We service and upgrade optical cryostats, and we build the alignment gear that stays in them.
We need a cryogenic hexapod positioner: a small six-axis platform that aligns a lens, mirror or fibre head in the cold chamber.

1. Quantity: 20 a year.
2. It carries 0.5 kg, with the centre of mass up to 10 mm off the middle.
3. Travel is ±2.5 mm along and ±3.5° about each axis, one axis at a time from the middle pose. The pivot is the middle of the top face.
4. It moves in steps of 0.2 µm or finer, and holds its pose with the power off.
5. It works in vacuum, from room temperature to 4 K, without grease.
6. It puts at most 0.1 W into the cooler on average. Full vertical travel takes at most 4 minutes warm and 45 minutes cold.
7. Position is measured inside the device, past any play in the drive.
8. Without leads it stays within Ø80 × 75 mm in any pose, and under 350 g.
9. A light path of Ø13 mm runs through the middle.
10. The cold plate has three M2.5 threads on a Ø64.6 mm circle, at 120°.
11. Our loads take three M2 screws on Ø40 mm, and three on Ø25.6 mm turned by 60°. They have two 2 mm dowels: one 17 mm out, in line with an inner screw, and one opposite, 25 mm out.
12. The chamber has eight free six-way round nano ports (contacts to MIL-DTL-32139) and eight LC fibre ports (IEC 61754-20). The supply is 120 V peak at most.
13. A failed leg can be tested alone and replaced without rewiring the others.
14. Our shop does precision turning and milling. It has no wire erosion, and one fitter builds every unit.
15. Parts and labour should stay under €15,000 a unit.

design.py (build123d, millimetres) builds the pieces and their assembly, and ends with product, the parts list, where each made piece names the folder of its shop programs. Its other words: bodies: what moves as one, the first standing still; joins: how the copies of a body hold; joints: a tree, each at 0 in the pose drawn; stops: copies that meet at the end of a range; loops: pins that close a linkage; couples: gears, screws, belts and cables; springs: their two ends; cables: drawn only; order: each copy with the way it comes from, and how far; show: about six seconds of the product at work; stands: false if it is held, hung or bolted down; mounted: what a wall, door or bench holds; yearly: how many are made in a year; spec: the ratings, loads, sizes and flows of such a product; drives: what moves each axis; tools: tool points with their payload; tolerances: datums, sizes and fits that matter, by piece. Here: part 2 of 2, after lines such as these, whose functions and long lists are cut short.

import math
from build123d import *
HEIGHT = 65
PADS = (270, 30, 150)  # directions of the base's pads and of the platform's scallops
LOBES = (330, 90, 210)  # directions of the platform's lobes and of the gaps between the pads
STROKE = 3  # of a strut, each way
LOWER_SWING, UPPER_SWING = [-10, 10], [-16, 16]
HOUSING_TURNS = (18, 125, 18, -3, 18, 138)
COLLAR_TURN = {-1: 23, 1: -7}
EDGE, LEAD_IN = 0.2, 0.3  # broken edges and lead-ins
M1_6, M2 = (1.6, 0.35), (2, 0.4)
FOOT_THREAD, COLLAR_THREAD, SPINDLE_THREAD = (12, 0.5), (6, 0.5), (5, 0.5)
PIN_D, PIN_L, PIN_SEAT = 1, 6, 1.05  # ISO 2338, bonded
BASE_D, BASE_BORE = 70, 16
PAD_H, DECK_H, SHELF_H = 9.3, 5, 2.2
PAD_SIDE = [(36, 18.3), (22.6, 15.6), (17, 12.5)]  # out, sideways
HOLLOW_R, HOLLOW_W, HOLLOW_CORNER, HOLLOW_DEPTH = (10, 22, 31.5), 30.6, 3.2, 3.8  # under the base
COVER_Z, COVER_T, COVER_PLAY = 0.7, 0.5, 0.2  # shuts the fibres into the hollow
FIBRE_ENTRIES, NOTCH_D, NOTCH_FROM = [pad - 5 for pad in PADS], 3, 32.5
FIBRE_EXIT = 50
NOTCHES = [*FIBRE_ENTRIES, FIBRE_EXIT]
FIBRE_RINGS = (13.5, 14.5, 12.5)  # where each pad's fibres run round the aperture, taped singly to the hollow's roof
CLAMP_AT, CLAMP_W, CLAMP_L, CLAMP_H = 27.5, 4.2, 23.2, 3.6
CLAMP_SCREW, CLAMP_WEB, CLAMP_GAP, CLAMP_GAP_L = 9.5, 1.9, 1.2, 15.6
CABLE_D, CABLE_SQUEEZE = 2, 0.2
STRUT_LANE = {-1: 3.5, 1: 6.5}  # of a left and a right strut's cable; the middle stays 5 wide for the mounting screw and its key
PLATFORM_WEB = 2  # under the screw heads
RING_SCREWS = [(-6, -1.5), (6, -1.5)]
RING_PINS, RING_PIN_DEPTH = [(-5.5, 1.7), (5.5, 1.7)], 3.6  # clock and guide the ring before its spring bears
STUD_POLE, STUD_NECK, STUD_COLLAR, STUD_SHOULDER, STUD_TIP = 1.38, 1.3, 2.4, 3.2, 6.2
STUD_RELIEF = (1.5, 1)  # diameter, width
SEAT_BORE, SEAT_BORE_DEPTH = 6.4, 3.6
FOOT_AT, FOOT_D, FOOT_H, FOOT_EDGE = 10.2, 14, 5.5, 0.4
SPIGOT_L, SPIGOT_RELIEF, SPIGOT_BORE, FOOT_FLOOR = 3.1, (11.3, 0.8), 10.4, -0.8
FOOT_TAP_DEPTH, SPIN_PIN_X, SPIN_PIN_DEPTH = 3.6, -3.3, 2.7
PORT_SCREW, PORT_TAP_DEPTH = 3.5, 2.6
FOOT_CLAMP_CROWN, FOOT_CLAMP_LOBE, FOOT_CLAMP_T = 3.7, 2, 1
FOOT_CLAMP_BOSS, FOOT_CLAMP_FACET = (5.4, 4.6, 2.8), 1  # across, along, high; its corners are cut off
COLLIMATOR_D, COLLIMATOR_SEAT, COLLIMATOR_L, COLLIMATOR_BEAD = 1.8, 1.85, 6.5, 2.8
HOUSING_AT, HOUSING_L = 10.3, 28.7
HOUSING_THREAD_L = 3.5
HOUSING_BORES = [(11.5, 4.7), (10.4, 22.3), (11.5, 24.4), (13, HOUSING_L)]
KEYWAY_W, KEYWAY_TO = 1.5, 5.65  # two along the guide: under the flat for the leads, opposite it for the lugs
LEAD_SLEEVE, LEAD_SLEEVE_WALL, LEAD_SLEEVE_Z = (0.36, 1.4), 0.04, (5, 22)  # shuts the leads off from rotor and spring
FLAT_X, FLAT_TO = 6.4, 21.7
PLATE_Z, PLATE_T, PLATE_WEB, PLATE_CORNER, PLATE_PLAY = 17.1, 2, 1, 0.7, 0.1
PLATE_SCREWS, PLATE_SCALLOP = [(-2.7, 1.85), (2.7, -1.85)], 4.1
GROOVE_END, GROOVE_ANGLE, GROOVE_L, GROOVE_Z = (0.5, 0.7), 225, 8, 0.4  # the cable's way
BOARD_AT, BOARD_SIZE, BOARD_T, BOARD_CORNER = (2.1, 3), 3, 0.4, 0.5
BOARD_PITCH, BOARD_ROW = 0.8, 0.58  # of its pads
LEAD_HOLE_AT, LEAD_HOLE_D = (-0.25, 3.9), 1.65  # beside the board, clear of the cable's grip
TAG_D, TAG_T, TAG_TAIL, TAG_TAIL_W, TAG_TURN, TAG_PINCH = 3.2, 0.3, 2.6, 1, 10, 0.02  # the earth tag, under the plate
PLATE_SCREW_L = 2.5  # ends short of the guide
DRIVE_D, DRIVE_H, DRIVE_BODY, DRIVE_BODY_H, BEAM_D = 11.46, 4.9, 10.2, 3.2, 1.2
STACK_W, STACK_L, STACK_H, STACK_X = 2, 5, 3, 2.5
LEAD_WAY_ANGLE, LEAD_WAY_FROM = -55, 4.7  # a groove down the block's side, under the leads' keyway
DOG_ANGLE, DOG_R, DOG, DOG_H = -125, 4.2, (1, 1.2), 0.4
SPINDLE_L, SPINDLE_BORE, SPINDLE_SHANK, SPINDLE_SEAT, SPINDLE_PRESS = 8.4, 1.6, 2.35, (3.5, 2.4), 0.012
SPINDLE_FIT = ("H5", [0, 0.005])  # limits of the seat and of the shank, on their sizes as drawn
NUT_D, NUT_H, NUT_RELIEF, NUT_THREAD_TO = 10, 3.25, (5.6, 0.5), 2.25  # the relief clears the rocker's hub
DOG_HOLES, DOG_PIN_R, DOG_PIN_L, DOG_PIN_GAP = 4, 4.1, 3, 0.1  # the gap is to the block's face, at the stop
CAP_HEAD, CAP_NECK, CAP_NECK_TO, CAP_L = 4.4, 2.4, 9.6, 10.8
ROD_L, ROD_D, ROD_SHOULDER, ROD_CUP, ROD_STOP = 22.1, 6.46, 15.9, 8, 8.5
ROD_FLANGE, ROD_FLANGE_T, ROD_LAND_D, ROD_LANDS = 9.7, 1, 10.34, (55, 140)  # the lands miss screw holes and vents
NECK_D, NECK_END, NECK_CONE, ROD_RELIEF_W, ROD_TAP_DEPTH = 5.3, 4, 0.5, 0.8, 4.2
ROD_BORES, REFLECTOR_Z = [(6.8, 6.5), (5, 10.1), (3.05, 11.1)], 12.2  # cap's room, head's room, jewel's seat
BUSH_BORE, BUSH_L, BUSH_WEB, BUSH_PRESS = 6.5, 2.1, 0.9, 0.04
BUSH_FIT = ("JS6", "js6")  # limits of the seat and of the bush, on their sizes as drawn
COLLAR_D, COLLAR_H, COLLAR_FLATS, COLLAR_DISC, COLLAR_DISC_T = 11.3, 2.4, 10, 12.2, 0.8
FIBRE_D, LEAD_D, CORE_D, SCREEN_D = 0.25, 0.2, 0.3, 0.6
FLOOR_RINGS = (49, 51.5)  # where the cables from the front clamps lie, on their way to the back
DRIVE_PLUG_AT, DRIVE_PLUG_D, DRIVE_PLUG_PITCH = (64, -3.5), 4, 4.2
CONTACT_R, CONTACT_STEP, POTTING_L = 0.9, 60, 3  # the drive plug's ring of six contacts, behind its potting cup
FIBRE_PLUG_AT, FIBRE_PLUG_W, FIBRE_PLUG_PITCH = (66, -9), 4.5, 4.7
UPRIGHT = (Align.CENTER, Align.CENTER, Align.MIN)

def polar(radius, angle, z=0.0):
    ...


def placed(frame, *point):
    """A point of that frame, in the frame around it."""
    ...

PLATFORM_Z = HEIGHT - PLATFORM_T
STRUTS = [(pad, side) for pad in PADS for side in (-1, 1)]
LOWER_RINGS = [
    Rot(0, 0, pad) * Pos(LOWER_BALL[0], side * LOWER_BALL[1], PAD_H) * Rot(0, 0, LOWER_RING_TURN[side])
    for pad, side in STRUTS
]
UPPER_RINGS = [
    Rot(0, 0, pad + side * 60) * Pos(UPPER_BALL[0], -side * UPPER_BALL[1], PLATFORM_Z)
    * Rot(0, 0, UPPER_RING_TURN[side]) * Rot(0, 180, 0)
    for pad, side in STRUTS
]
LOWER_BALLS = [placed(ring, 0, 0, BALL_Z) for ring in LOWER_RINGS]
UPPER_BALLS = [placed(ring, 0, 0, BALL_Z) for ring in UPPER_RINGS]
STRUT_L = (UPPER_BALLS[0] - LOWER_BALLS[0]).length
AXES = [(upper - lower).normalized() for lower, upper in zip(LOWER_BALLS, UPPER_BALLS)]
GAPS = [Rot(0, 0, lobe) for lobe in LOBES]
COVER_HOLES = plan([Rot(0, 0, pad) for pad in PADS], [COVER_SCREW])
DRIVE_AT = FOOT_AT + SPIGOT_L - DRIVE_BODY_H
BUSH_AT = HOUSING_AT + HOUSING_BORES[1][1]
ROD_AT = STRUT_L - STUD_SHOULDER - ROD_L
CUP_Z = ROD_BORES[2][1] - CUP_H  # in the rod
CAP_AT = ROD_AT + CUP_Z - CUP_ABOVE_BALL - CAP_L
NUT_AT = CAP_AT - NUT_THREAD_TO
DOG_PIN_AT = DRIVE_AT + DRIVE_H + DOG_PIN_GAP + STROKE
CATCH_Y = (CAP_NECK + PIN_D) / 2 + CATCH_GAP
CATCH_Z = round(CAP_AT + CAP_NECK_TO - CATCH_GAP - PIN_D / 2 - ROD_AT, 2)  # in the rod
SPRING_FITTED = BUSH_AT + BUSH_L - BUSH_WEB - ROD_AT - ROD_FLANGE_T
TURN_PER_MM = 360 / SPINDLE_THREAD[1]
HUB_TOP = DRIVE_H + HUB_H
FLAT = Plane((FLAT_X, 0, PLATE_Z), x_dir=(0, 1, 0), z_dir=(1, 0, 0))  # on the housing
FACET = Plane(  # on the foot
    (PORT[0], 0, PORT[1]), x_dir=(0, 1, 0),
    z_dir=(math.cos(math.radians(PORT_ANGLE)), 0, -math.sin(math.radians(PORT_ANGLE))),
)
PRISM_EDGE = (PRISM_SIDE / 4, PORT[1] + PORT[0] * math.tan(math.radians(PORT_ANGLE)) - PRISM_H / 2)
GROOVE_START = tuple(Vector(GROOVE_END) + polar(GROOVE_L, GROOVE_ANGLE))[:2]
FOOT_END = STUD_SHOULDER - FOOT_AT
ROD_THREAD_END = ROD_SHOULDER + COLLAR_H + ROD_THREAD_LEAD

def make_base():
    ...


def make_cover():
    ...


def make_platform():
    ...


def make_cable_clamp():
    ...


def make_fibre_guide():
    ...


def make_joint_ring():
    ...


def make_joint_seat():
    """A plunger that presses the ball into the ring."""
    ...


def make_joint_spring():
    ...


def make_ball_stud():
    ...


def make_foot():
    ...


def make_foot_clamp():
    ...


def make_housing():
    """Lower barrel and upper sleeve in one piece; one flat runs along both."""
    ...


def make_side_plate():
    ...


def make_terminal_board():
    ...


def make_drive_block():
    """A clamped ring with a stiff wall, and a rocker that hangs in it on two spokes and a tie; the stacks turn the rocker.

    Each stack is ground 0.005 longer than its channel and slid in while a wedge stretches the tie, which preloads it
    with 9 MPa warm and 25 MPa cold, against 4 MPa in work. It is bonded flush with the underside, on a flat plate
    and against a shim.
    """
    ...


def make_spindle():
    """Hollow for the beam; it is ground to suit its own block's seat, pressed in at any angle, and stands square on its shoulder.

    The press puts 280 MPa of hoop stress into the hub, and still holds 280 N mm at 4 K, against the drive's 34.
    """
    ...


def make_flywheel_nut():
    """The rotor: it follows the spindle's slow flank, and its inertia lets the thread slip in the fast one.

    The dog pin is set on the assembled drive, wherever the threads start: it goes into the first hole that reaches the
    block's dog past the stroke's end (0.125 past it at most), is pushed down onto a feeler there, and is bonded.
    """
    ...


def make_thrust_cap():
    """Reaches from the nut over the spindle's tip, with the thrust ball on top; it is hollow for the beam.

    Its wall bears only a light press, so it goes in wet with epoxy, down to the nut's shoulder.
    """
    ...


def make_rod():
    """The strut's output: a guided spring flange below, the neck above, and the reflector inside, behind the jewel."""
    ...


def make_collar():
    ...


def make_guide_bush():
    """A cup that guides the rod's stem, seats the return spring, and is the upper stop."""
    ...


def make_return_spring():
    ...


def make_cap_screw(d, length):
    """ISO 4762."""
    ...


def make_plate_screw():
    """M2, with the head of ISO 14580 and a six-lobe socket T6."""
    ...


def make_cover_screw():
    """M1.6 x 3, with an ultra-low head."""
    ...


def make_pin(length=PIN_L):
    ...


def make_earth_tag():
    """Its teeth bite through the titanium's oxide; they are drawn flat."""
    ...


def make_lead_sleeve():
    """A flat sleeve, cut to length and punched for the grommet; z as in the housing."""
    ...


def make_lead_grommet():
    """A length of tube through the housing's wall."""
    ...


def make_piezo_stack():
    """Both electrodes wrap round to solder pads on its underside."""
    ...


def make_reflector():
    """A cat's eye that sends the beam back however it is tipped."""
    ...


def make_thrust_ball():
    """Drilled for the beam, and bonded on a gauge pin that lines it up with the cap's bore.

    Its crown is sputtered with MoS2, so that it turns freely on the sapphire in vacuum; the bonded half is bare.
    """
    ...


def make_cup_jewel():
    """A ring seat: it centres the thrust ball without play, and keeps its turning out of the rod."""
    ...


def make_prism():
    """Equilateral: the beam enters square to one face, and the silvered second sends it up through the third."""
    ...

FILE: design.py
def make_collimator():
    """A lensed ferrule, aligned while its resin cures; the bead of resin is drawn with it."""
    boss = FOOT_CLAMP_BOSS[2]
    with BuildPart() as collimator:
        Cylinder(COLLIMATOR_D / 2, COLLIMATOR_L, align=UPRIGHT)
        fillet(collimator.edges().group_by(Axis.Z)[-1], 0.5)
        with Locations((0, 0, boss)):
            Cylinder(COLLIMATOR_BEAD / 2, 2, align=UPRIGHT)
        fillet(collimator.edges().filter_by(GeomType.CIRCLE).group_by(SortBy.RADIUS)[-1].sort_by(Axis.Z)[-1], 0.45)
    return collimator.part


def make_drive_plug():
    """A round nano plug with contacts to MIL-DTL-32139: potting cup, grip, and a nose with the flat that keys it."""
    with BuildPart() as plug:
        Cylinder(1.6, POTTING_L, align=UPRIGHT)
        Hole(1.3)
        with Locations((0, 0, POTTING_L)):
            Cylinder(DRIVE_PLUG_D / 2, 4, align=UPRIGHT)
        with BuildSketch(Plane.XY.offset(POTTING_L + 4)):
            Circle(1.3)
            with Locations((-1, 0)):
                Rectangle(1, 3, align=(Align.MAX, Align.CENTER), mode=Mode.SUBTRACT)
        extrude(amount=2.5)
    return plug.part


def make_fibre_plug():
    """A short LC plug to IEC 61754-20: boot, body with its latch, and the 1.25 ferrule."""
    with BuildPart() as plug:
        Cone(0.6, 1.5, 4, align=UPRIGHT)
        with Locations((0, 0, 4)):
            Box(FIBRE_PLUG_W, FIBRE_PLUG_W, 11, align=UPRIGHT)
            Cylinder(1.25 / 2, 12.6, align=UPRIGHT)
        with BuildSketch(Plane.XZ):
            Polygon((-2, 14.5), (-4.4, 7), (-3.8, 6.8), (-2, 12.5), align=None)
        extrude(amount=1.2, both=True)
    return plug.part


# ---------------------------------------------------------------- frames of the copies
def strut_frame(k):
    """At the lower ball: z along the strut, x toward the rim."""
    out = polar(1, STRUTS[k][0])
    return Location(Plane(LOWER_BALLS[k], x_dir=out - AXES[k] * out.dot(AXES[k]), z_dir=AXES[k]))


SIX = range(6)
FRAMES = [strut_frame(k) for k in SIX]
TURNED = [frame * Rot(0, 0, turn) for frame, turn in zip(FRAMES, HOUSING_TURNS)]
FEET = [frame * Pos(0, 0, FOOT_AT) for frame in FRAMES]
FACETS = [foot * Location(FACET) for foot in FEET]
HOUSINGS = [frame * Pos(0, 0, HOUSING_AT) for frame in TURNED]
FLATS = [housing * Location(FLAT) for housing in HOUSINGS]
DRIVES = [frame * Pos(0, 0, DRIVE_AT) * Rot(0, 0, -LEAD_WAY_ANGLE) for frame in TURNED]
NUT_TURN = DOG_ANGLE - LEAD_WAY_ANGLE + math.degrees(math.asin(PIN_D / 2 / DOG_PIN_R))  # six turns down, the pin meets the dog
NUTS = [frame * Pos(0, 0, NUT_AT) * Rot(0, 0, NUT_TURN) for frame in TURNED]
CAPS = [frame * Pos(0, 0, CAP_AT) for frame in TURNED]
RODS = [frame * Pos(0, 0, ROD_AT) for frame in TURNED]
COLLARS = [frame * Pos(0, 0, ROD_AT + ROD_SHOULDER) * Rot(0, 0, COLLAR_TURN[side]) for frame, (_, side) in zip(FRAMES, STRUTS)]
RINGS = LOWER_RINGS + UPPER_RINGS
CLAMPS = [gap * Pos(CLAMP_AT, 0, DECK_H) for gap in GAPS]
BACK = GAPS[1]
LYING = Rot(0, 90, 0)
PLUG_ORDER = (0, 5, 2, 1, 4, 3)  # each strut's place in the row of plugs behind the base
DRIVE_PLUGS = [BACK * Pos(*DRIVE_PLUG_AT) * Pos(0, place * DRIVE_PLUG_PITCH, DRIVE_PLUG_D / 2) * LYING for place in PLUG_ORDER]
FIBRE_PLUGS = [BACK * Pos(*FIBRE_PLUG_AT) * Pos(0, -k * FIBRE_PLUG_PITCH, FIBRE_PLUG_W / 2) * LYING for k in SIX]

if __name__ == "__main__":
    ring, seat, joint_spring, stud = make_joint_ring(), make_joint_seat(), make_joint_spring(), make_ball_stud()
    foot, foot_clamp, collimator, prism = make_foot(), make_foot_clamp(), make_collimator(), make_prism()
    housing, side_plate, board, plate_screw = make_housing(), make_side_plate(), make_terminal_board(), make_plate_screw()
    block, stack, spindle, earth_tag = make_drive_block(), make_piezo_stack(), make_spindle(), make_earth_tag()
    nut, cap, thrust_ball, reflector = make_flywheel_nut(), make_thrust_cap(), make_thrust_ball(), make_reflector()
    rod, collar, cup_jewel, pin = make_rod(), make_collar(), make_cup_jewel(), make_pin()
    dog_pin, lead_sleeve, lead_grommet = make_pin(DOG_PIN_L), make_lead_sleeve(), make_lead_grommet()
    bush, return_spring, cover_screw = make_guide_bush(), make_return_spring(), make_cover_screw()
    cable_clamp, fibre_guide, drive_plug, fibre_plug = make_cable_clamp(), make_fibre_guide(), make_drive_plug(), make_fibre_plug()
    m1_6x3, m1_6x4 = (make_cap_screw(M1_6[0], length) for length in (3, 4))
    m2x5, m2x8 = (make_cap_screw(M2[0], length) for length in (5, 8))
    assembly = Compound(children=[
        Location() * make_base(),  # Base-1
        Pos(0, 0, PLATFORM_Z) * make_platform(),  # Platform-1
        *[at * ring for at in RINGS],  # Joint ring
        *[at * seat for at in RINGS],  # Joint seat
        *[at * Pos(0, 0, -SEAT_BORE_DEPTH) * joint_spring for at in RINGS],  # Joint spring
        *[at * Pos(x, y, -RING_PIN_DEPTH) * pin for at in RINGS for x, y in RING_PINS],  # Ring pin
        *[at * stud for at in FRAMES],  # Ball stud
        *[at * Pos(0, 0, STRUT_L) * Rot(180, 0, 0) * stud for at in FRAMES],  # Ball stud
        *[at * Pos(x, y, HOLLOW_DEPTH - PAD_H) * Rot(180, 0, 0) * m2x8 for at in LOWER_RINGS for x, y in RING_SCREWS],  # Base screw
        *[at * Pos(x, y, -PLATFORM_WEB) * Rot(180, 0, 0) * m2x5 for at in UPPER_RINGS for x, y in RING_SCREWS],  # Platform screw
        *[at * foot for at in FEET],  # Foot
        *[at * Pos(SPIN_PIN_X, 0, SPIN_PIN_DEPTH - FOOT_H - PIN_L) * pin for at in FEET],  # Spin pin
        *[at * Pos(PRISM_EDGE[0], 0, PRISM_EDGE[1]) * prism for at in FEET],  # Prism
        *[at * foot_clamp for at in FACETS],  # Foot clamp
        *[at * collimator for at in FACETS],  # Collimator
        *[at * Pos(x, 0, FOOT_CLAMP_T) * m1_6x3 for at in FACETS for x in (-PORT_SCREW, PORT_SCREW)],  # Foot screw
        *[at * housing for at in HOUSINGS],  # Housing
        *[at * Pos(KEYWAY_TO - LEAD_SLEEVE[0] / 2, 0) * lead_sleeve for at in HOUSINGS],  # Lead sleeve
        *[at * Pos(*LEAD_HOLE_AT) * lead_grommet for at in FLATS],  # Lead grommet
        *[at * side_plate for at in FLATS],  # Side plate
        *[at * Pos(*BOARD_AT) * board for at in FLATS],  # Terminal board
        *[at * Pos(*PLATE_SCREWS[0]) * earth_tag for at in FLATS],  # Earth tag
        *[at * Pos(x, y, PLATE_WEB) * plate_screw for at in FLATS for x, y in PLATE_SCREWS],  # Plate screw
        *[at * block for at in DRIVES],  # Drive block
        *[at * Pos(x, 0) * stack for at in DRIVES for x in (-STACK_X, STACK_X)],  # Piezo stack
        *[at * Pos(0, 0, HUB_TOP) * spindle for at in DRIVES],  # Spindle
        *[at * nut for at in NUTS],  # Flywheel nut
        *[at * Pos(DOG_PIN_R, 0, DOG_PIN_AT - NUT_AT) * dog_pin for at in NUTS],  # Dog pin
        *[at * cap for at in CAPS],  # Thrust cap
        *[at * Pos(0, 0, CAP_L) * thrust_ball for at in CAPS],  # Thrust ball
        *[at * rod for at in RODS],  # Rod
        *[at * Pos(0, 0, CUP_Z) * cup_jewel for at in RODS],  # Cup jewel
        *[at * Pos(0, 0, REFLECTOR_Z) * reflector for at in RODS],  # Reflector
        *[at * Pos(-PIN_L / 2, CATCH_Y, CATCH_Z) * LYING * pin for at in RODS],  # Catch pin
        *[at * Pos(0, 0, ROD_FLANGE_T) * return_spring for at in RODS],  # Return spring
        *[at * Pos(0, 0, BUSH_AT) * bush for at in TURNED],  # Guide bush
        *[at * collar for at in COLLARS],  # Collar
        *[at * cable_clamp for at in CLAMPS],  # Cable clamp
        *[at * Pos(0, y, CLAMP_WEB) * m1_6x4 for at in CLAMPS for y in (-CLAMP_SCREW, CLAMP_SCREW)],  # Clamp screw
        *[Rot(0, 0, angle) * Pos(NOTCH_FROM, 0, NOTCH_D / 2) * LYING * fibre_guide for angle in NOTCHES],  # Fibre guide
        Pos(0, 0, COVER_Z) * make_cover(),  # Cover-1
        *[Pos(x, y, COVER_Z) * Rot(180, 0, 0) * cover_screw for x, y in COVER_HOLES],  # Cover screw
        *[at * drive_plug for at in DRIVE_PLUGS],  # Drive plug
        *[at * fibre_plug for at in FIBRE_PLUGS],  # Fibre plug
    ])


# ---------------------------------------------------------------- product
def numbers(vector):
    return [round(v, 4) for v in Vector(vector)]


def heading(frame, *direction):
    """A direction of that frame, in the frame around it."""
    return numbers((placed(frame, *direction) - frame.position).normalized())


def copies(name, *which):
    return [f"{name}-{n}" for n in which]


def pair(name, n):
    """The two copies of a part that strut or joint n has."""
    return copies(name, 2 * n - 1, 2 * n)


def route(body, frame, *stations):
    """Points of a cable on one body, each a place and a direction in that frame."""
    return [[body, numbers(placed(frame, *point)), heading(frame, *direction)] for point, direction in stations]


def drive_cable(k):
    """From the side plate in a slack loop in under the nearest clamp, behind the pad, out under the next, and to the plug."""
    pad, side = STRUTS[k]
    near, far = (Rot(0, 0, pad + way * side * 60) for way in (1, -1))
    lane, z, floor = side * STRUT_LANE[side], DECK_H + CABLE_D / 2, CABLE_D / 2
    along, gripped = tuple(polar(1, GROOVE_ANGLE)), GROOVE_Z + CABLE_SQUEEZE / 2
    points = route(f"strut {k + 1}", FLATS[k], ((*GROOVE_END, gripped), along), ((*GROOVE_START, gripped), along))
    if side < 0:
        loop = [((35, 15.5, 23), (0.6, -0.3, -0.75)), ((42, 6, 13), (-0.1, -0.45, -0.9))]
    elif HOUSING_TURNS[k] > 90:
        loop = [((43.5, -11.5, 27.5), (0.65, 0, -0.75)), ((43.5, -9.5, 14), (-0.4, 0, -0.9))]
    else:  # this plate faces away from its clamp
        loop = [((26, -31, 21), (0.95, 0.1, -0.3)), ((39, -20, 17.5), (0.55, 0.8, -0.25)), ((42, -9.5, 11.5), (-0.4, 0.55, -0.75))]
    points += route("base", near, *loop, *[((CLAMP_AT + x, -lane, z), (-1, 0, 0)) for x in (3, -3)])
    points += route("base", Rot(0, 0, pad), ((PAD_SIDE[-1][0] - 9 + STRUT_LANE[side], 0, z), (0, -side, 0)))
    points += route("base", far, *[((CLAMP_AT + x, lane, z), (1, 0, 0)) for x in (-3, 3, 7)])
    gap = (pad - side * 60) % 360
    if gap == LOBES[1]:
        points += route("base", BACK, ((50, placed(BACK.inverse() * DRIVE_PLUGS[k], 0, 0, 0).Y, DRIVE_PLUG_D / 2), (1, 0, 0)))
    else:  # along the floor to the back
        way = 1 if gap == LOBES[0] else -1
        radius = FLOOR_RINGS[side != way]
        for angle in (gap + way * 25, gap + way * 60, LOBES[1] - way * 25 + 8):
            points += route("base", Rot(0, 0, angle), ((radius, 0, floor), (0, way, 0)))
    return points + route("base", DRIVE_PLUGS[k], ((0, 0, 0), (0, 0, 1)))


def core(k, pin):
    """A core's way in the white cable, to its own contact of the plug; it is drawn on the cable's middle line."""
    return drive_cable(k) + route("base", DRIVE_PLUGS[k], (tuple(polar(CONTACT_R, pin * CONTACT_STEP, POTTING_L)), (0, 0, 1)))


def motor_core(k, lane):
    """One of the white cable's three cores for the stacks, from its pad on the terminal board."""
    pad = (BOARD_AT[0] + lane * BOARD_PITCH, BOARD_AT[1] - BOARD_ROW, BOARD_T + CORE_D / 2)
    return route(f"strut {k + 1}", FLATS[k], (pad, (-0.8, -0.6, 0)), ((0.9, 1.5, 0.6), (-0.5, -0.9, 0))) + core(k, lane + 2)


def screen(k):
    """The white cable's copper braid, twisted to a sleeved tail and soldered to the earth tag: the strut's earth and heat strap."""
    tail = Vector(PLATE_SCREWS[0]) + polar(TAG_TAIL + EDGE, TAG_TURN, TAG_T + SCREEN_D / 2)
    return route(f"strut {k + 1}", FLATS[k], (tuple(tail), (0.4, -0.9, 0))) + core(k, 4)

def stack_lead(k, side, live):
    """From its pad through grommet and sleeve, and down the block's groove to a pad under a stack: live outside, return inside.

    It is laid in the empty housing, and soldered to the stack from below once the drive is in. It never moves.
    """
    pad = (BOARD_AT[0] + live * side * BOARD_PITCH, BOARD_AT[1] + BOARD_ROW, BOARD_T + LEAD_D)
    lane, sunk, groove = side * (0.33 if live else 0.11), KEYWAY_TO - LEAD_SLEEVE[0] / 2, LEAD_WAY_FROM + LEAD_D * 0.75
    hole, under = (LEAD_HOLE_AT[0] / 2 + lane * 0.6, LEAD_HOLE_AT[1] + (0.2 if live else 0)), -LEAD_D * 0.75
    across = [((0, -3.9 - live * LEAD_D, under), (-1, 0, 0))] if side < 0 else []
    return route(
        f"strut {k + 1}", FLATS[k],
        (pad, (-0.8, 0.3, 0.5)), ((*hole, 0.1), (-0.1, 0, -1)), ((*hole, -0.3), (0, 0, -1)),
        ((lane, hole[1] - 0.8, sunk - FLAT_X), (0, -1, 0)),
    ) + route(
        f"strut {k + 1}", DRIVES[k] * Rot(0, 0, LEAD_WAY_ANGLE),
        *[((r, lane, z), (0, 0, -1)) for r, z in ((sunk, DRIVE_H + 0.2), (groove, DRIVE_BODY_H), (groove, 0.5))],
    ) + route(
        f"strut {k + 1}", DRIVES[k], *across,
        ((side * (STACK_X + (0.6 if live else -0.6)), 1 - STACK_L / 2, -LEAD_D / 2), (0, 1, 0)),
    )


def fibre(k):
    """From the collimator over the rim, in through a guide, round the screws and the aperture, and out through another.

    It bends to about R5 (fibre to G.657.B3) and leaves every screw head free. With the cover off, it lifts out alone.
    """
    pad, side = STRUTS[k]
    here, z, roof = Rot(0, 0, FIBRE_ENTRIES[k // 2]), NOTCH_D / 2, HOLLOW_DEPTH - FIBRE_D
    beside = side * 0.15
    ring = FIBRE_RINGS[k // 2] + beside
    points = route(f"strut {k + 1}", FACETS[k], ((0, 0, COLLIMATOR_L), (0, 0, 1)))
    points += route("base", here, *{
        -1: [((42, -3.5, 12.5), (0.5, 0.25, -0.8)), ((41.5, -1, 4), (-0.65, 0.2, -0.8))],
        1: [((45, 7, 7.5), (0, -0.7, -0.75))],
    }[side])
    points += route("base", here, *[((r, beside, z), (-1, 0, 0)) for r in (BASE_D / 2 + 1, NOTCH_FROM)])
    points += route("base", Rot(0, 0, pad), ((27, beside - 4.9, 2), (-0.76, -0.63, 0.15)), ((20.5, beside - 8, 3), (-1, 0, 0.12)),
                    ((ring + 1.7, beside - 6.2, roof), (-1, 1, 0.05)))
    for angle in range(pad - 5, pad + (PADS[1] - pad) % 360, 60):
        points += route("base", Rot(0, 0, angle), ((ring, 0, roof), (0, 1, 0)))
    lane, layer = (FIBRE_RINGS[0] - FIBRE_RINGS[k // 2]) * FIBRE_D, z + k % 2 * FIBRE_D
    points += route("base", Rot(0, 0, FIBRE_EXIT), ((HOLLOW_R[1], lane, 3), (1, 0, -0.2)),
                    *[((r, lane, layer), (1, 0, 0)) for r in (HOLLOW_R[2], BASE_D / 2 + 1)])
    over = Rot(0, 0, FIBRE_EXIT + 3 * (5 - k))  # the cables on the floor
    points += route("base", over, ((FLOOR_RINGS[0] + 1, 0, CABLE_D + 0.6), (1, 0.5, 0)))
    return points + route("base", FIBRE_PLUGS[k], ((0, 0, 0), (0, 0, 1)))


def pose(x=0, y=0, z=0, roll=0, pitch=0, yaw=0):
    """The six strut travels that give the platform this pose, about the middle of its top face."""
    move = Pos(x, y, z + HEIGHT) * Rot(roll, pitch, yaw) * Pos(0, 0, -HEIGHT)
    return {f"strut {k + 1}": round((placed(move, *UPPER_BALLS[k]) - LOWER_BALLS[k]).length - STRUT_L, 3) for k in SIX}


def put(names, frame, direction, travel):
    return {"put": names, "from": heading(frame, *direction), "travel": travel}


def strut_steps(k):
    """One strut, built aside: drive, rotor and rod go into the housing as a cartridge, and a joint ring onto each ball."""
    n, up, down = k + 1, (0, 0, 1), (0, 0, -1)
    frame = TURNED[k]
    return [
        {"group": f"rotor {n}", "steps": [
            {"put": copies("Thrust cap", n)},
            put(copies("Thrust ball", n), frame, up, 4),
            put(copies("Flywheel nut", n), frame, down, 5),
        ]},
        {"group": f"rod {n}", "steps": [
            {"put": copies("Rod", n)},
            put(copies("Reflector", n), frame, down, 14),
            put(copies("Cup jewel", n), frame, down, 12),
        ]},
        {"group": f"cartridge {n}", "steps": [
            {"put": copies("Drive block", n)},
            put(copies("Spindle", n), frame, up, 5),  # before the stacks, on an anvil under the rocker
            put(pair("Piezo stack", n), frame, down, 5),
            put([f"@rotor {n}"], frame, up, 8),
            put(copies("Dog pin", n), frame, up, 16),  # set on a feeler, with the nut run down to the stop
            put([f"@rod {n}"], frame, up, 12),
            put(copies("Catch pin", n), frame, (-1, 0, 0), 10),
            put(copies("Return spring", n), frame, up, 22),
        ]},
        {"group": f"foot {n}", "steps": [
            {"put": copies("Foot", n)},
            put(copies("Prism", n), frame, up, 8),
            put(copies("Spin pin", n), frame, down, 6),
        ]},
        {"group": f"strut {n}", "steps": [
            {"put": copies("Housing", n)},
            put(copies("Guide bush", n), frame, up, 9),  # reamed to size once it is in; the housing is then washed
            put(copies("Lead sleeve", n), frame, down, 24),  # with the four leads in it, bonded under a mandrel
            put(copies("Lead grommet", n), FLATS[k], up, 4),
            put(copies("Terminal board", n), FLATS[k], up, 5),
            put([f"@cartridge {n}"], frame, down, 36),  # past the leads' free ends, which come to lie in the block's groove
            put(copies("Collar", n), frame, up, 10),  # a fork under it holds the spring back, and the block's lug in its keyway
            put([f"@foot {n}"], frame, down, 8),  # once the leads are soldered to the stacks, and varnished down
            put(copies("Earth tag", n), FLATS[k], up, 5),
            put(copies("Side plate", n), FLATS[k], up, 6),
            put(pair("Plate screw", n), FLATS[k], up, 6),
            put(copies("Foot clamp", n), FACETS[k], up, 6),
            put(pair("Foot screw", n), FACETS[k], up, 7),
            put(copies("Collimator", n), FACETS[k], up, 7),
            put(copies("Joint ring", n), frame, down, 8),
            put(copies("Ball stud", n), frame, down, 12),  # both studs: epoxy into the tapped hole only, then 0.04 N m
            put(copies("Joint ring", n + 6), frame, up, 8),
            put(copies("Ball stud", n + 6), frame, up, 12),
        ]},
    ]


def thread(size, male, start, end):
    return {"male": male, "d": size[0], "pitch": size[1], "from": [0, 0, start], "to": [0, 0, end]}


def made(folder, material, finish, *threads):
    return {"folder": folder, "material": material, "finish": finish, **({"threads": list(threads)} if threads else {})}


def limits(d, z, size):
    """The limits of a piece's diameter d at that height."""
    return {"features": [{"at": numbers((0, d / 2, z)), "size": size}]}


def titanium_part(name):
    return {"bought": name, "material": TITANIUM, "finish": BRIGHT}


TITANIUM = "titanium grade 2"
TITANIUM_ALLOY = "titanium grade 5"  # for the flexures, and the seats of the press fits
BRONZE, STAINLESS = "phosphor bronze", "stainless steel 316"
SPRING_STEEL = "stainless steel 304"
BRIGHT = "stainless steel"
ALL, LOWER, UPPER, GUIDES = range(1, 13), range(1, 7), range(7, 13), range(1, len(NOTCHES) + 1)
ABOVE, BELOW = [0, 0, 1], [0, 0, -1]
ON_STRUT = ("Ball stud", "Foot", "Spin pin", "Prism", "Foot clamp", "Collimator", "Housing", "Side plate", "Terminal board",
            "Earth tag", "Drive block", "Spindle", "Guide bush", "Lead sleeve", "Lead grommet")
ON_ROD = ("Rod", "Collar", "Cup jewel", "Reflector", "Catch pin", "Return spring")
ON_ROTOR = ("Flywheel nut", "Thrust cap", "Thrust ball", "Dog pin")
TWICE_ON_STRUT = ("Foot screw", "Plate screw", "Piezo stack")
BASE_PINS, PLATFORM_PINS = ([copy for n in rings for copy in pair("Ring pin", n)] for rings in (LOWER, UPPER))
PIN = {"bought": f"ISO2338 {PIN_D}x{PIN_L}", "material": STAINLESS, "finish": BRIGHT}

product = {
    "name": "Cryogenic six-axis piezo hexapod",
    "yearly": 20,
    "pieces": {
        "Base": made("base", TITANIUM, BRIGHT),
        "Platform": made("platform", TITANIUM, BRIGHT),
        "Joint ring": made("joint_ring", TITANIUM, BRIGHT),
        "Joint seat": made("joint_seat", BRONZE, "silver"),  # the plating is a dry lubricant
        "Joint spring": made("joint_spring", SPRING_STEEL, BRIGHT),
        "Ball stud": made("ball_stud", STAINLESS, "nickel", thread(M2, True, STUD_TIP, STUD_SHOULDER + STUD_RELIEF[1])),
        "Foot": made("foot", TITANIUM, BRIGHT, thread(FOOT_THREAD, True, SPIGOT_L, SPIGOT_RELIEF[1]),
                     thread(M2, False, FOOT_END, FOOT_END + FOOT_TAP_DEPTH)),
        "Foot clamp": made("foot_clamp", TITANIUM, BRIGHT),
        "Housing": made("housing", TITANIUM_ALLOY, BRIGHT, thread(FOOT_THREAD, False, 0, HOUSING_THREAD_L)),
        "Side plate": made("side_plate", TITANIUM, BRIGHT),
        "Terminal board": made("terminal_board", "FR4", "green"),
        "Drive block": made("drive_block", TITANIUM_ALLOY, BRIGHT),
        "Spindle": made("spindle", STAINLESS, "nickel", thread(SPINDLE_THREAD, True, SPINDLE_L, 0)),
        "Flywheel nut": made("flywheel_nut", BRONZE, "bronze", thread(SPINDLE_THREAD, False, NUT_RELIEF[1], NUT_THREAD_TO)),
        "Thrust cap": made("thrust_cap", BRONZE, "bronze"),
        "Rod": made("rod", STAINLESS, "nickel", thread(M2, False, ROD_L, ROD_L - ROD_TAP_DEPTH),
                    thread(COLLAR_THREAD, True, ROD_THREAD_END, ROD_SHOULDER + ROD_RELIEF_W)),
        "Collar": made("collar", TITANIUM, BRIGHT, thread(COLLAR_THREAD, False, COLLAR_H, 0)),
        "Guide bush": made("guide_bush", BRONZE, "bronze"),
        "Return spring": made("return_spring", SPRING_STEEL, BRIGHT),
        "Cable clamp": made("cable_clamp", TITANIUM, BRIGHT),
        "Fibre guide": made("fibre_guide", "phenolic laminate", "black plastic"),
        "Cover": made("cover", TITANIUM, BRIGHT),
        "Base screw": titanium_part("ISO4762 M2x8"),
        "Platform screw": titanium_part("ISO4762 M2x5"),
        "Foot screw": titanium_part("ISO4762 M1.6x3"),
        "Clamp screw": titanium_part("ISO4762 M1.6x4"),
        "Spin pin": PIN,
        "Catch pin": PIN,
        "Ring pin": PIN,
        "Dog pin": {**PIN, "bought": f"ISO2338 {PIN_D}x{DOG_PIN_L}"},
        "Lead sleeve": {"bought": "flat polyimide sleeve 1.4 x 0.36, cut to length", "material": "polyimide",
                        "finish": "#c8801e plastic", "grams": 0.003},
        "Lead grommet": {"bought": "PEEK tube 1.6 x 1, cut to length as a grommet", "material": "PEEK",
                         "finish": "#b9a88a plastic", "grams": 0.001},
        "Plate screw": {**titanium_part("six-lobe cheese head screw M2x2.5"), "grams": 0.11,
                        "threads": [thread(M2, True, 0, -PLATE_SCREW_L)]},
        "Cover screw": {**titanium_part("ultra-low head screw M1.6x3"), "grams": 0.04, "threads": [thread(M1_6, True, 0, -3)]},
        "Earth tag": {"bought": "toothed solder lug M2, silver-plated", "material": BRONZE, "finish": "silver", "grams": 0.015},
        "Piezo stack": {"bought": "multilayer piezo actuator 2 x 3 x 5, wrap-round electrodes, ground to length, 120 V, bipolar when cold",
                        "material": "ceramic", "finish": "#3c6e47 plastic", "grams": 0.23},
        "Thrust ball": {"bought": "drilled ruby ball 2, bore 0.8, crown sputtered with MoS2", "material": "ceramic",
                        "finish": "#a01830 plastic", "grams": 0.02},
        "Cup jewel": {"bought": "sapphire ball seat 3 x 1, bore 1", "material": "ceramic", "finish": "clear", "grams": 0.03},
        "Reflector": {"bought": "ball lens 2, index 2.0, half mirrored", "material": "glass", "finish": "clear", "grams": 0.02},
        "Prism": {"bought": "equilateral micro prism 2 x 2.4, one face silvered", "material": "glass", "finish": "clear", "grams": 0.01},
        "Collimator": {"bought": "fibre collimator 1.8, interferometer head", "material": "glass", "finish": "chrome", "grams": 0.06},
        "Drive plug": {"bought": "round nano plug, 6 ways, keyed, non-magnetic, insulating body", "material": "PPS-GF40",
                       "finish": "black plastic", "grams": 0.2},
        "Fibre plug": {"bought": "short LC fibre plug", "material": "PPS-GF40", "finish": "black plastic", "grams": 0.4},
    },
    "bodies": {
        "base": ["Base-1"],
        "platform": ["Platform-1", *copies("Platform screw", *ALL), *PLATFORM_PINS,
                     *[copy for name in ("Joint ring", "Joint seat", "Joint spring") for copy in copies(name, *UPPER)]],
        **{f"strut {n}": [*[f"{name}-{n}" for name in ON_STRUT], *[copy for name in TWICE_ON_STRUT for copy in pair(name, n)]]
           for n in LOWER},
        **{f"rod {n}": [*[f"{name}-{n}" for name in ON_ROD], f"Ball stud-{n + 6}"] for n in LOWER},
        **{f"rotor {n}": [f"{name}-{n}" for name in ON_ROTOR] for n in LOWER},
    },
    "joins": [
        *[[f"{part}-{n}", f"{carrier}-{n}", how] for n in LOWER for part, carrier, how in (
            ("Guide bush", "Housing", "press"), ("Spindle", "Drive block", "press"), ("Thrust cap", "Flywheel nut", "press"),
            ("Thrust cap", "Flywheel nut", "glue"),
            ("Prism", "Foot", "glue"), ("Spin pin", "Foot", "glue"), ("Collimator", "Foot clamp", "glue"),
            ("Terminal board", "Housing", "glue"), ("Lead sleeve", "Housing", "glue"), ("Lead grommet", "Housing", "glue"),
            ("Thrust ball", "Thrust cap", "glue"), ("Dog pin", "Flywheel nut", "glue"),
            ("Reflector", "Rod", "glue"), ("Cup jewel", "Rod", "glue"), ("Catch pin", "Rod", "glue"))],
        # Cryogenic epoxy locks each stud's thread, since the ball's friction twists it both ways
        *[[f"Ball stud-{stud}", f"{carrier}-{n}", "glue"] for n in LOWER for stud, carrier in ((n, "Foot"), (n + 6, "Rod"))],
        *[[copy, plate, "glue"] for pins, plate in ((BASE_PINS, "Base-1"), (PLATFORM_PINS, "Platform-1")) for copy in pins],
        *[[stack_copy, f"Drive block-{n}", "glue"] for n in LOWER for stack_copy in pair("Piezo stack", n)],
        *[[f"Fibre guide-{n}", "Base-1", "glue"] for n in GUIDES],
    ],
    # Only their press holds the bush against the return spring and the spindle against the drive, and both shrink more than titanium
    "tolerances": {
        "Housing": limits(HOUSING_BORES[2][0], HOUSING_BORES[1][1] + BUSH_L / 2, BUSH_FIT[0]),
        "Guide bush": limits(HOUSING_BORES[2][0] + BUSH_PRESS, BUSH_L / 2, BUSH_FIT[1]),
        "Drive block": limits(SPINDLE_SEAT[0], HUB_TOP - SPINDLE_SHANK / 2, SPINDLE_FIT[0]),
        "Spindle": limits(SPINDLE_SEAT[0] + SPINDLE_PRESS, -SPINDLE_SHANK / 2, SPINDLE_FIT[1]),
    },
    "joints": [
        *[joint for k in SIX for joint in (
            {"name": f"lower ball {k + 1}", "type": "ball", "on": "base", "moves": f"strut {k + 1}",
             "at": numbers(LOWER_BALLS[k]), "axis": numbers(AXES[k]), "range": dict.fromkeys(("tilt", "lean", "turn"), LOWER_SWING)},
            {"name": f"strut {k + 1}", "type": "slide", "on": f"strut {k + 1}", "moves": f"rod {k + 1}",
             "at": numbers(placed(FRAMES[k], 0, 0, BUSH_AT)), "axis": numbers(AXES[k]), "range": [-STROKE, STROKE]},
            {"name": f"rotor {k + 1}", "type": "hinge", "on": f"rod {k + 1}", "moves": f"rotor {k + 1}",
             "at": numbers(placed(CAPS[k], 0, 0, CAP_L)), "axis": numbers(AXES[k])},
        )],
        {"name": "upper ball 1", "type": "ball", "on": "rod 1", "moves": "platform",
         "at": numbers(UPPER_BALLS[0]), "axis": numbers(AXES[0]), "range": UPPER_SWING},
    ],
    "loops": [
        {"type": "ball", "between": [f"rod {k + 1}", "platform"], "at": numbers(UPPER_BALLS[k]), "axis": numbers(AXES[k])}
        for k in SIX[1:]
    ],
    # The nut climbs the spindle and carries the rod on its thrust ball
    "couples": [
        {"follows": f"rotor {n}", "drive": f"strut {n}", "ratio": TURN_PER_MM, "between": [f"Flywheel nut-{n}", f"Spindle-{n}"]}
        for n in LOWER
    ],
    # Below, the nut's pin meets the block's dog flank on, 0.3 deep, so the thread can't jam; the collar is still 0.5 above the bush
    "stops": [
        {"joint": f"strut {n}", "at": end, "between": [f"{part}-{n}", f"{stop}-{n}"]}
        for n in LOWER for end, part, stop in ((STROKE, "Rod", "Guide bush"), (-STROKE, "Dog pin", "Drive block"))
    ],
    "springs": [
        {"copy": f"Return spring-{k + 1}", "from": [f"rod {k + 1}", numbers(placed(RODS[k], 0, 0, ROD_FLANGE_T))],
         "to": [f"strut {k + 1}", numbers(placed(RODS[k], 0, 0, ROD_FLANGE_T + SPRING_FITTED))]}
        for k in SIX
    ],
    # The stacks' 0.9 microns, one pushing as the other pulls, rock the spindle by 0.22 mrad, or 17 nm of thread. Rocker and
    # spindle are 155 N mm/mrad stiff and give 34 N mm blocked; the rotor's 3e-8 kg m2 resists 66 N mm in a 10 microsecond flank.
    # The thread slips at 7 N mm unloaded, and at 13 N mm under the spring's 14.7 N and the peak of 10 N (friction 0.2); the thrust
    # ball then drags with 3 N mm. Wind-up and ringing leave steps of 6 to 18 nm; the controller tunes flank and rate, 4.5 to 6 kHz,
    # to the load. The thread locks itself, so no brake is needed.
    # Each ball joint resists with 44 N mm times its friction. A sideways move with the payload 10 off centre asks 7.2 N of the
    # worst strut at a friction of 0.2, and 9.7 N at 0.3, with the film worn through.
    "drives": [
        {"joint": f"strut {n}", "by": [f"Drive block-{n}", f"Flywheel nut-{n}"], "rated": 8, "peak": 10, "speed": 0.03} for n in LOWER
    ],
    "tools": [{"on": "Platform-1", "at": [0, 0, HEIGHT], "payload_kg": 0.5}],
    # Supply: the controller outside the cryostat, left out. Its only rail here is the sawtooth, limited to 0.5 A a channel:
    #   -120 to +120 V at 4 K, and 0 to 30 V warm, for the same stroke. The mains and its fuse stay in the controller.
    # Motors: strut n has amplifiers nA and nB and a return, on pins 1 to 3 of plug n, through its white cable to its terminal
    #   board, and from there by two polyimide-coated leads to each stack.
    # White cables: the jacket is a wrap of expanded PTFE tape, not an extruded one, so that the loops stay limp when cold:
    #   500 N mm2 in bending at most, at 4 K.
    # Earth: the balls' film is no sure contact, so the cable's screen joins each housing's earth tag to pin 4. The cold plate
    #   earths the base. The platform carries nothing live; the payload's own copper braid cools and earths it.
    # Heat: a strut loses up to 0.14 W at full speed, and nothing at rest. The screen, 0.3 mm2 of copper, leads it to the base: under
    # the first clamp copper tape takes the jacket's place. That is 0.3 mW/K at 4 K, and rises with temperature.
    #   When cold, the controller holds each strut to a mean of 12 mW (full speed for 1 s in 12), so it stays under 20 K and six load
    #   the cooler with 0.07 W. It reads the stacks' capacitance as their thermometer. Homing and long moves are made before cooling.
    # Encoders: interferometer channel n reaches collimator n through fibre plug n, and reads the reflector in the rod, past thread,
    #   thrust ball and jewel; no current flows.
    # Stop: the controller's button, or a lost optical signal, disables all twelve amplifiers and discharges the stacks.
    "cables": [
        *[{"d": CABLE_D, "finish": "white plastic", "through": drive_cable(k)} for k in SIX],
        *[{"d": CORE_D, "finish": "white plastic", "through": motor_core(k, lane)} for k in SIX for lane in (-1, 0, 1)],
        *[{"d": SCREEN_D, "finish": "green and yellow plastic", "through": screen(k)} for k in SIX],
        *[{"d": FIBRE_D, "finish": "#d8d4c8 plastic", "through": fibre(k)} for k in SIX],
        *[{"d": LEAD_D, "finish": "#b5651d plastic", "through": stack_lead(k, side, live)}
          for k in SIX for side in (-1, 1) for live in (1, 0)],
    ],
    "order": [
        {"put": ["Base-1"]},
        {"put": BASE_PINS, "from": ABOVE, "travel": 6},
        {"put": copies("Fibre guide", *GUIDES), "from": BELOW, "travel": 6},
        {"put": copies("Joint spring", *LOWER), "from": ABOVE, "travel": 6},
        {"put": copies("Joint seat", *LOWER), "from": ABOVE, "travel": 6},
        *[step for k in SIX for step in strut_steps(k)],
        # The platform lies on its back, so springs, seats and rings stay where they are put; each strut is screwed on alone
        {"group": "top", "steps": [
            {"put": ["Platform-1"]},
            {"put": PLATFORM_PINS, "from": BELOW, "travel": 6},
            {"put": copies("Joint spring", *UPPER), "from": BELOW, "travel": 6},
            {"put": copies("Joint seat", *UPPER), "from": BELOW, "travel": 6},
            *[step for k in SIX for step in (
                {"put": [f"@strut {k + 1}"], "path": [[0, 0, -3.5], numbers(polar(30, STRUTS[k][0]))]},
                {"put": pair("Platform screw", k + 1), "from": ABOVE, "travel": 10},
            )],
        ]},
        # The joints' friction holds the struts as they are set, and each lower ring is dropped over its two pins. On the free
        # springs it stands 1.2 high, with the pins 1.2 in it; the screws reach 1.3 into it, and draw it down onto its pilot.
        {"put": ["@top"], "from": ABOVE, "travel": 12},
        {"put": copies("Base screw", *ALL), "from": BELOW, "travel": 15},
        {"put": ["Cover-1"], "from": BELOW, "travel": 6},
        {"put": copies("Cover screw", 1, 2, 3), "from": BELOW, "travel": 8},
        *[{"put": copies("Cable clamp", n), "path": [[0, 0, 2], numbers(polar(15, lobe))]} for n, lobe in enumerate(LOBES, 1)],
        {"put": copies("Clamp screw", *LOWER), "from": ABOVE, "travel": 8},
        *[{"put": copies(plug, n), "from": [0, 1, 0], "travel": 20} for plug in ("Drive plug", "Fibre plug") for n in LOWER],
    ],
    "show": [
        {"move": pose(**step), "seconds": 0.55}
        for step in ({"z": 3}, {"z": -3}, {"x": 3}, {"y": 3}, {"x": -3}, {"y": -3}, {"roll": 4}, {"pitch": 4},
                     {"roll": -4}, {"yaw": 4}, {"yaw": -4}, {})
    ],
    "stands": False,  # it is screwed to the cryostat's cold plate
    "mounted": ["Base-1"],
    "spec": {
        "size": [BASE_D, None, HEIGHT],
        "grams": 270,
        "volts": 120,  # the sawtooth's peak, not a mains supply
        "loads": [{"on": "Platform-1", "newtons": 4.9, "way": BELOW, "at": [0, 0, HEIGHT]}],
    },
}
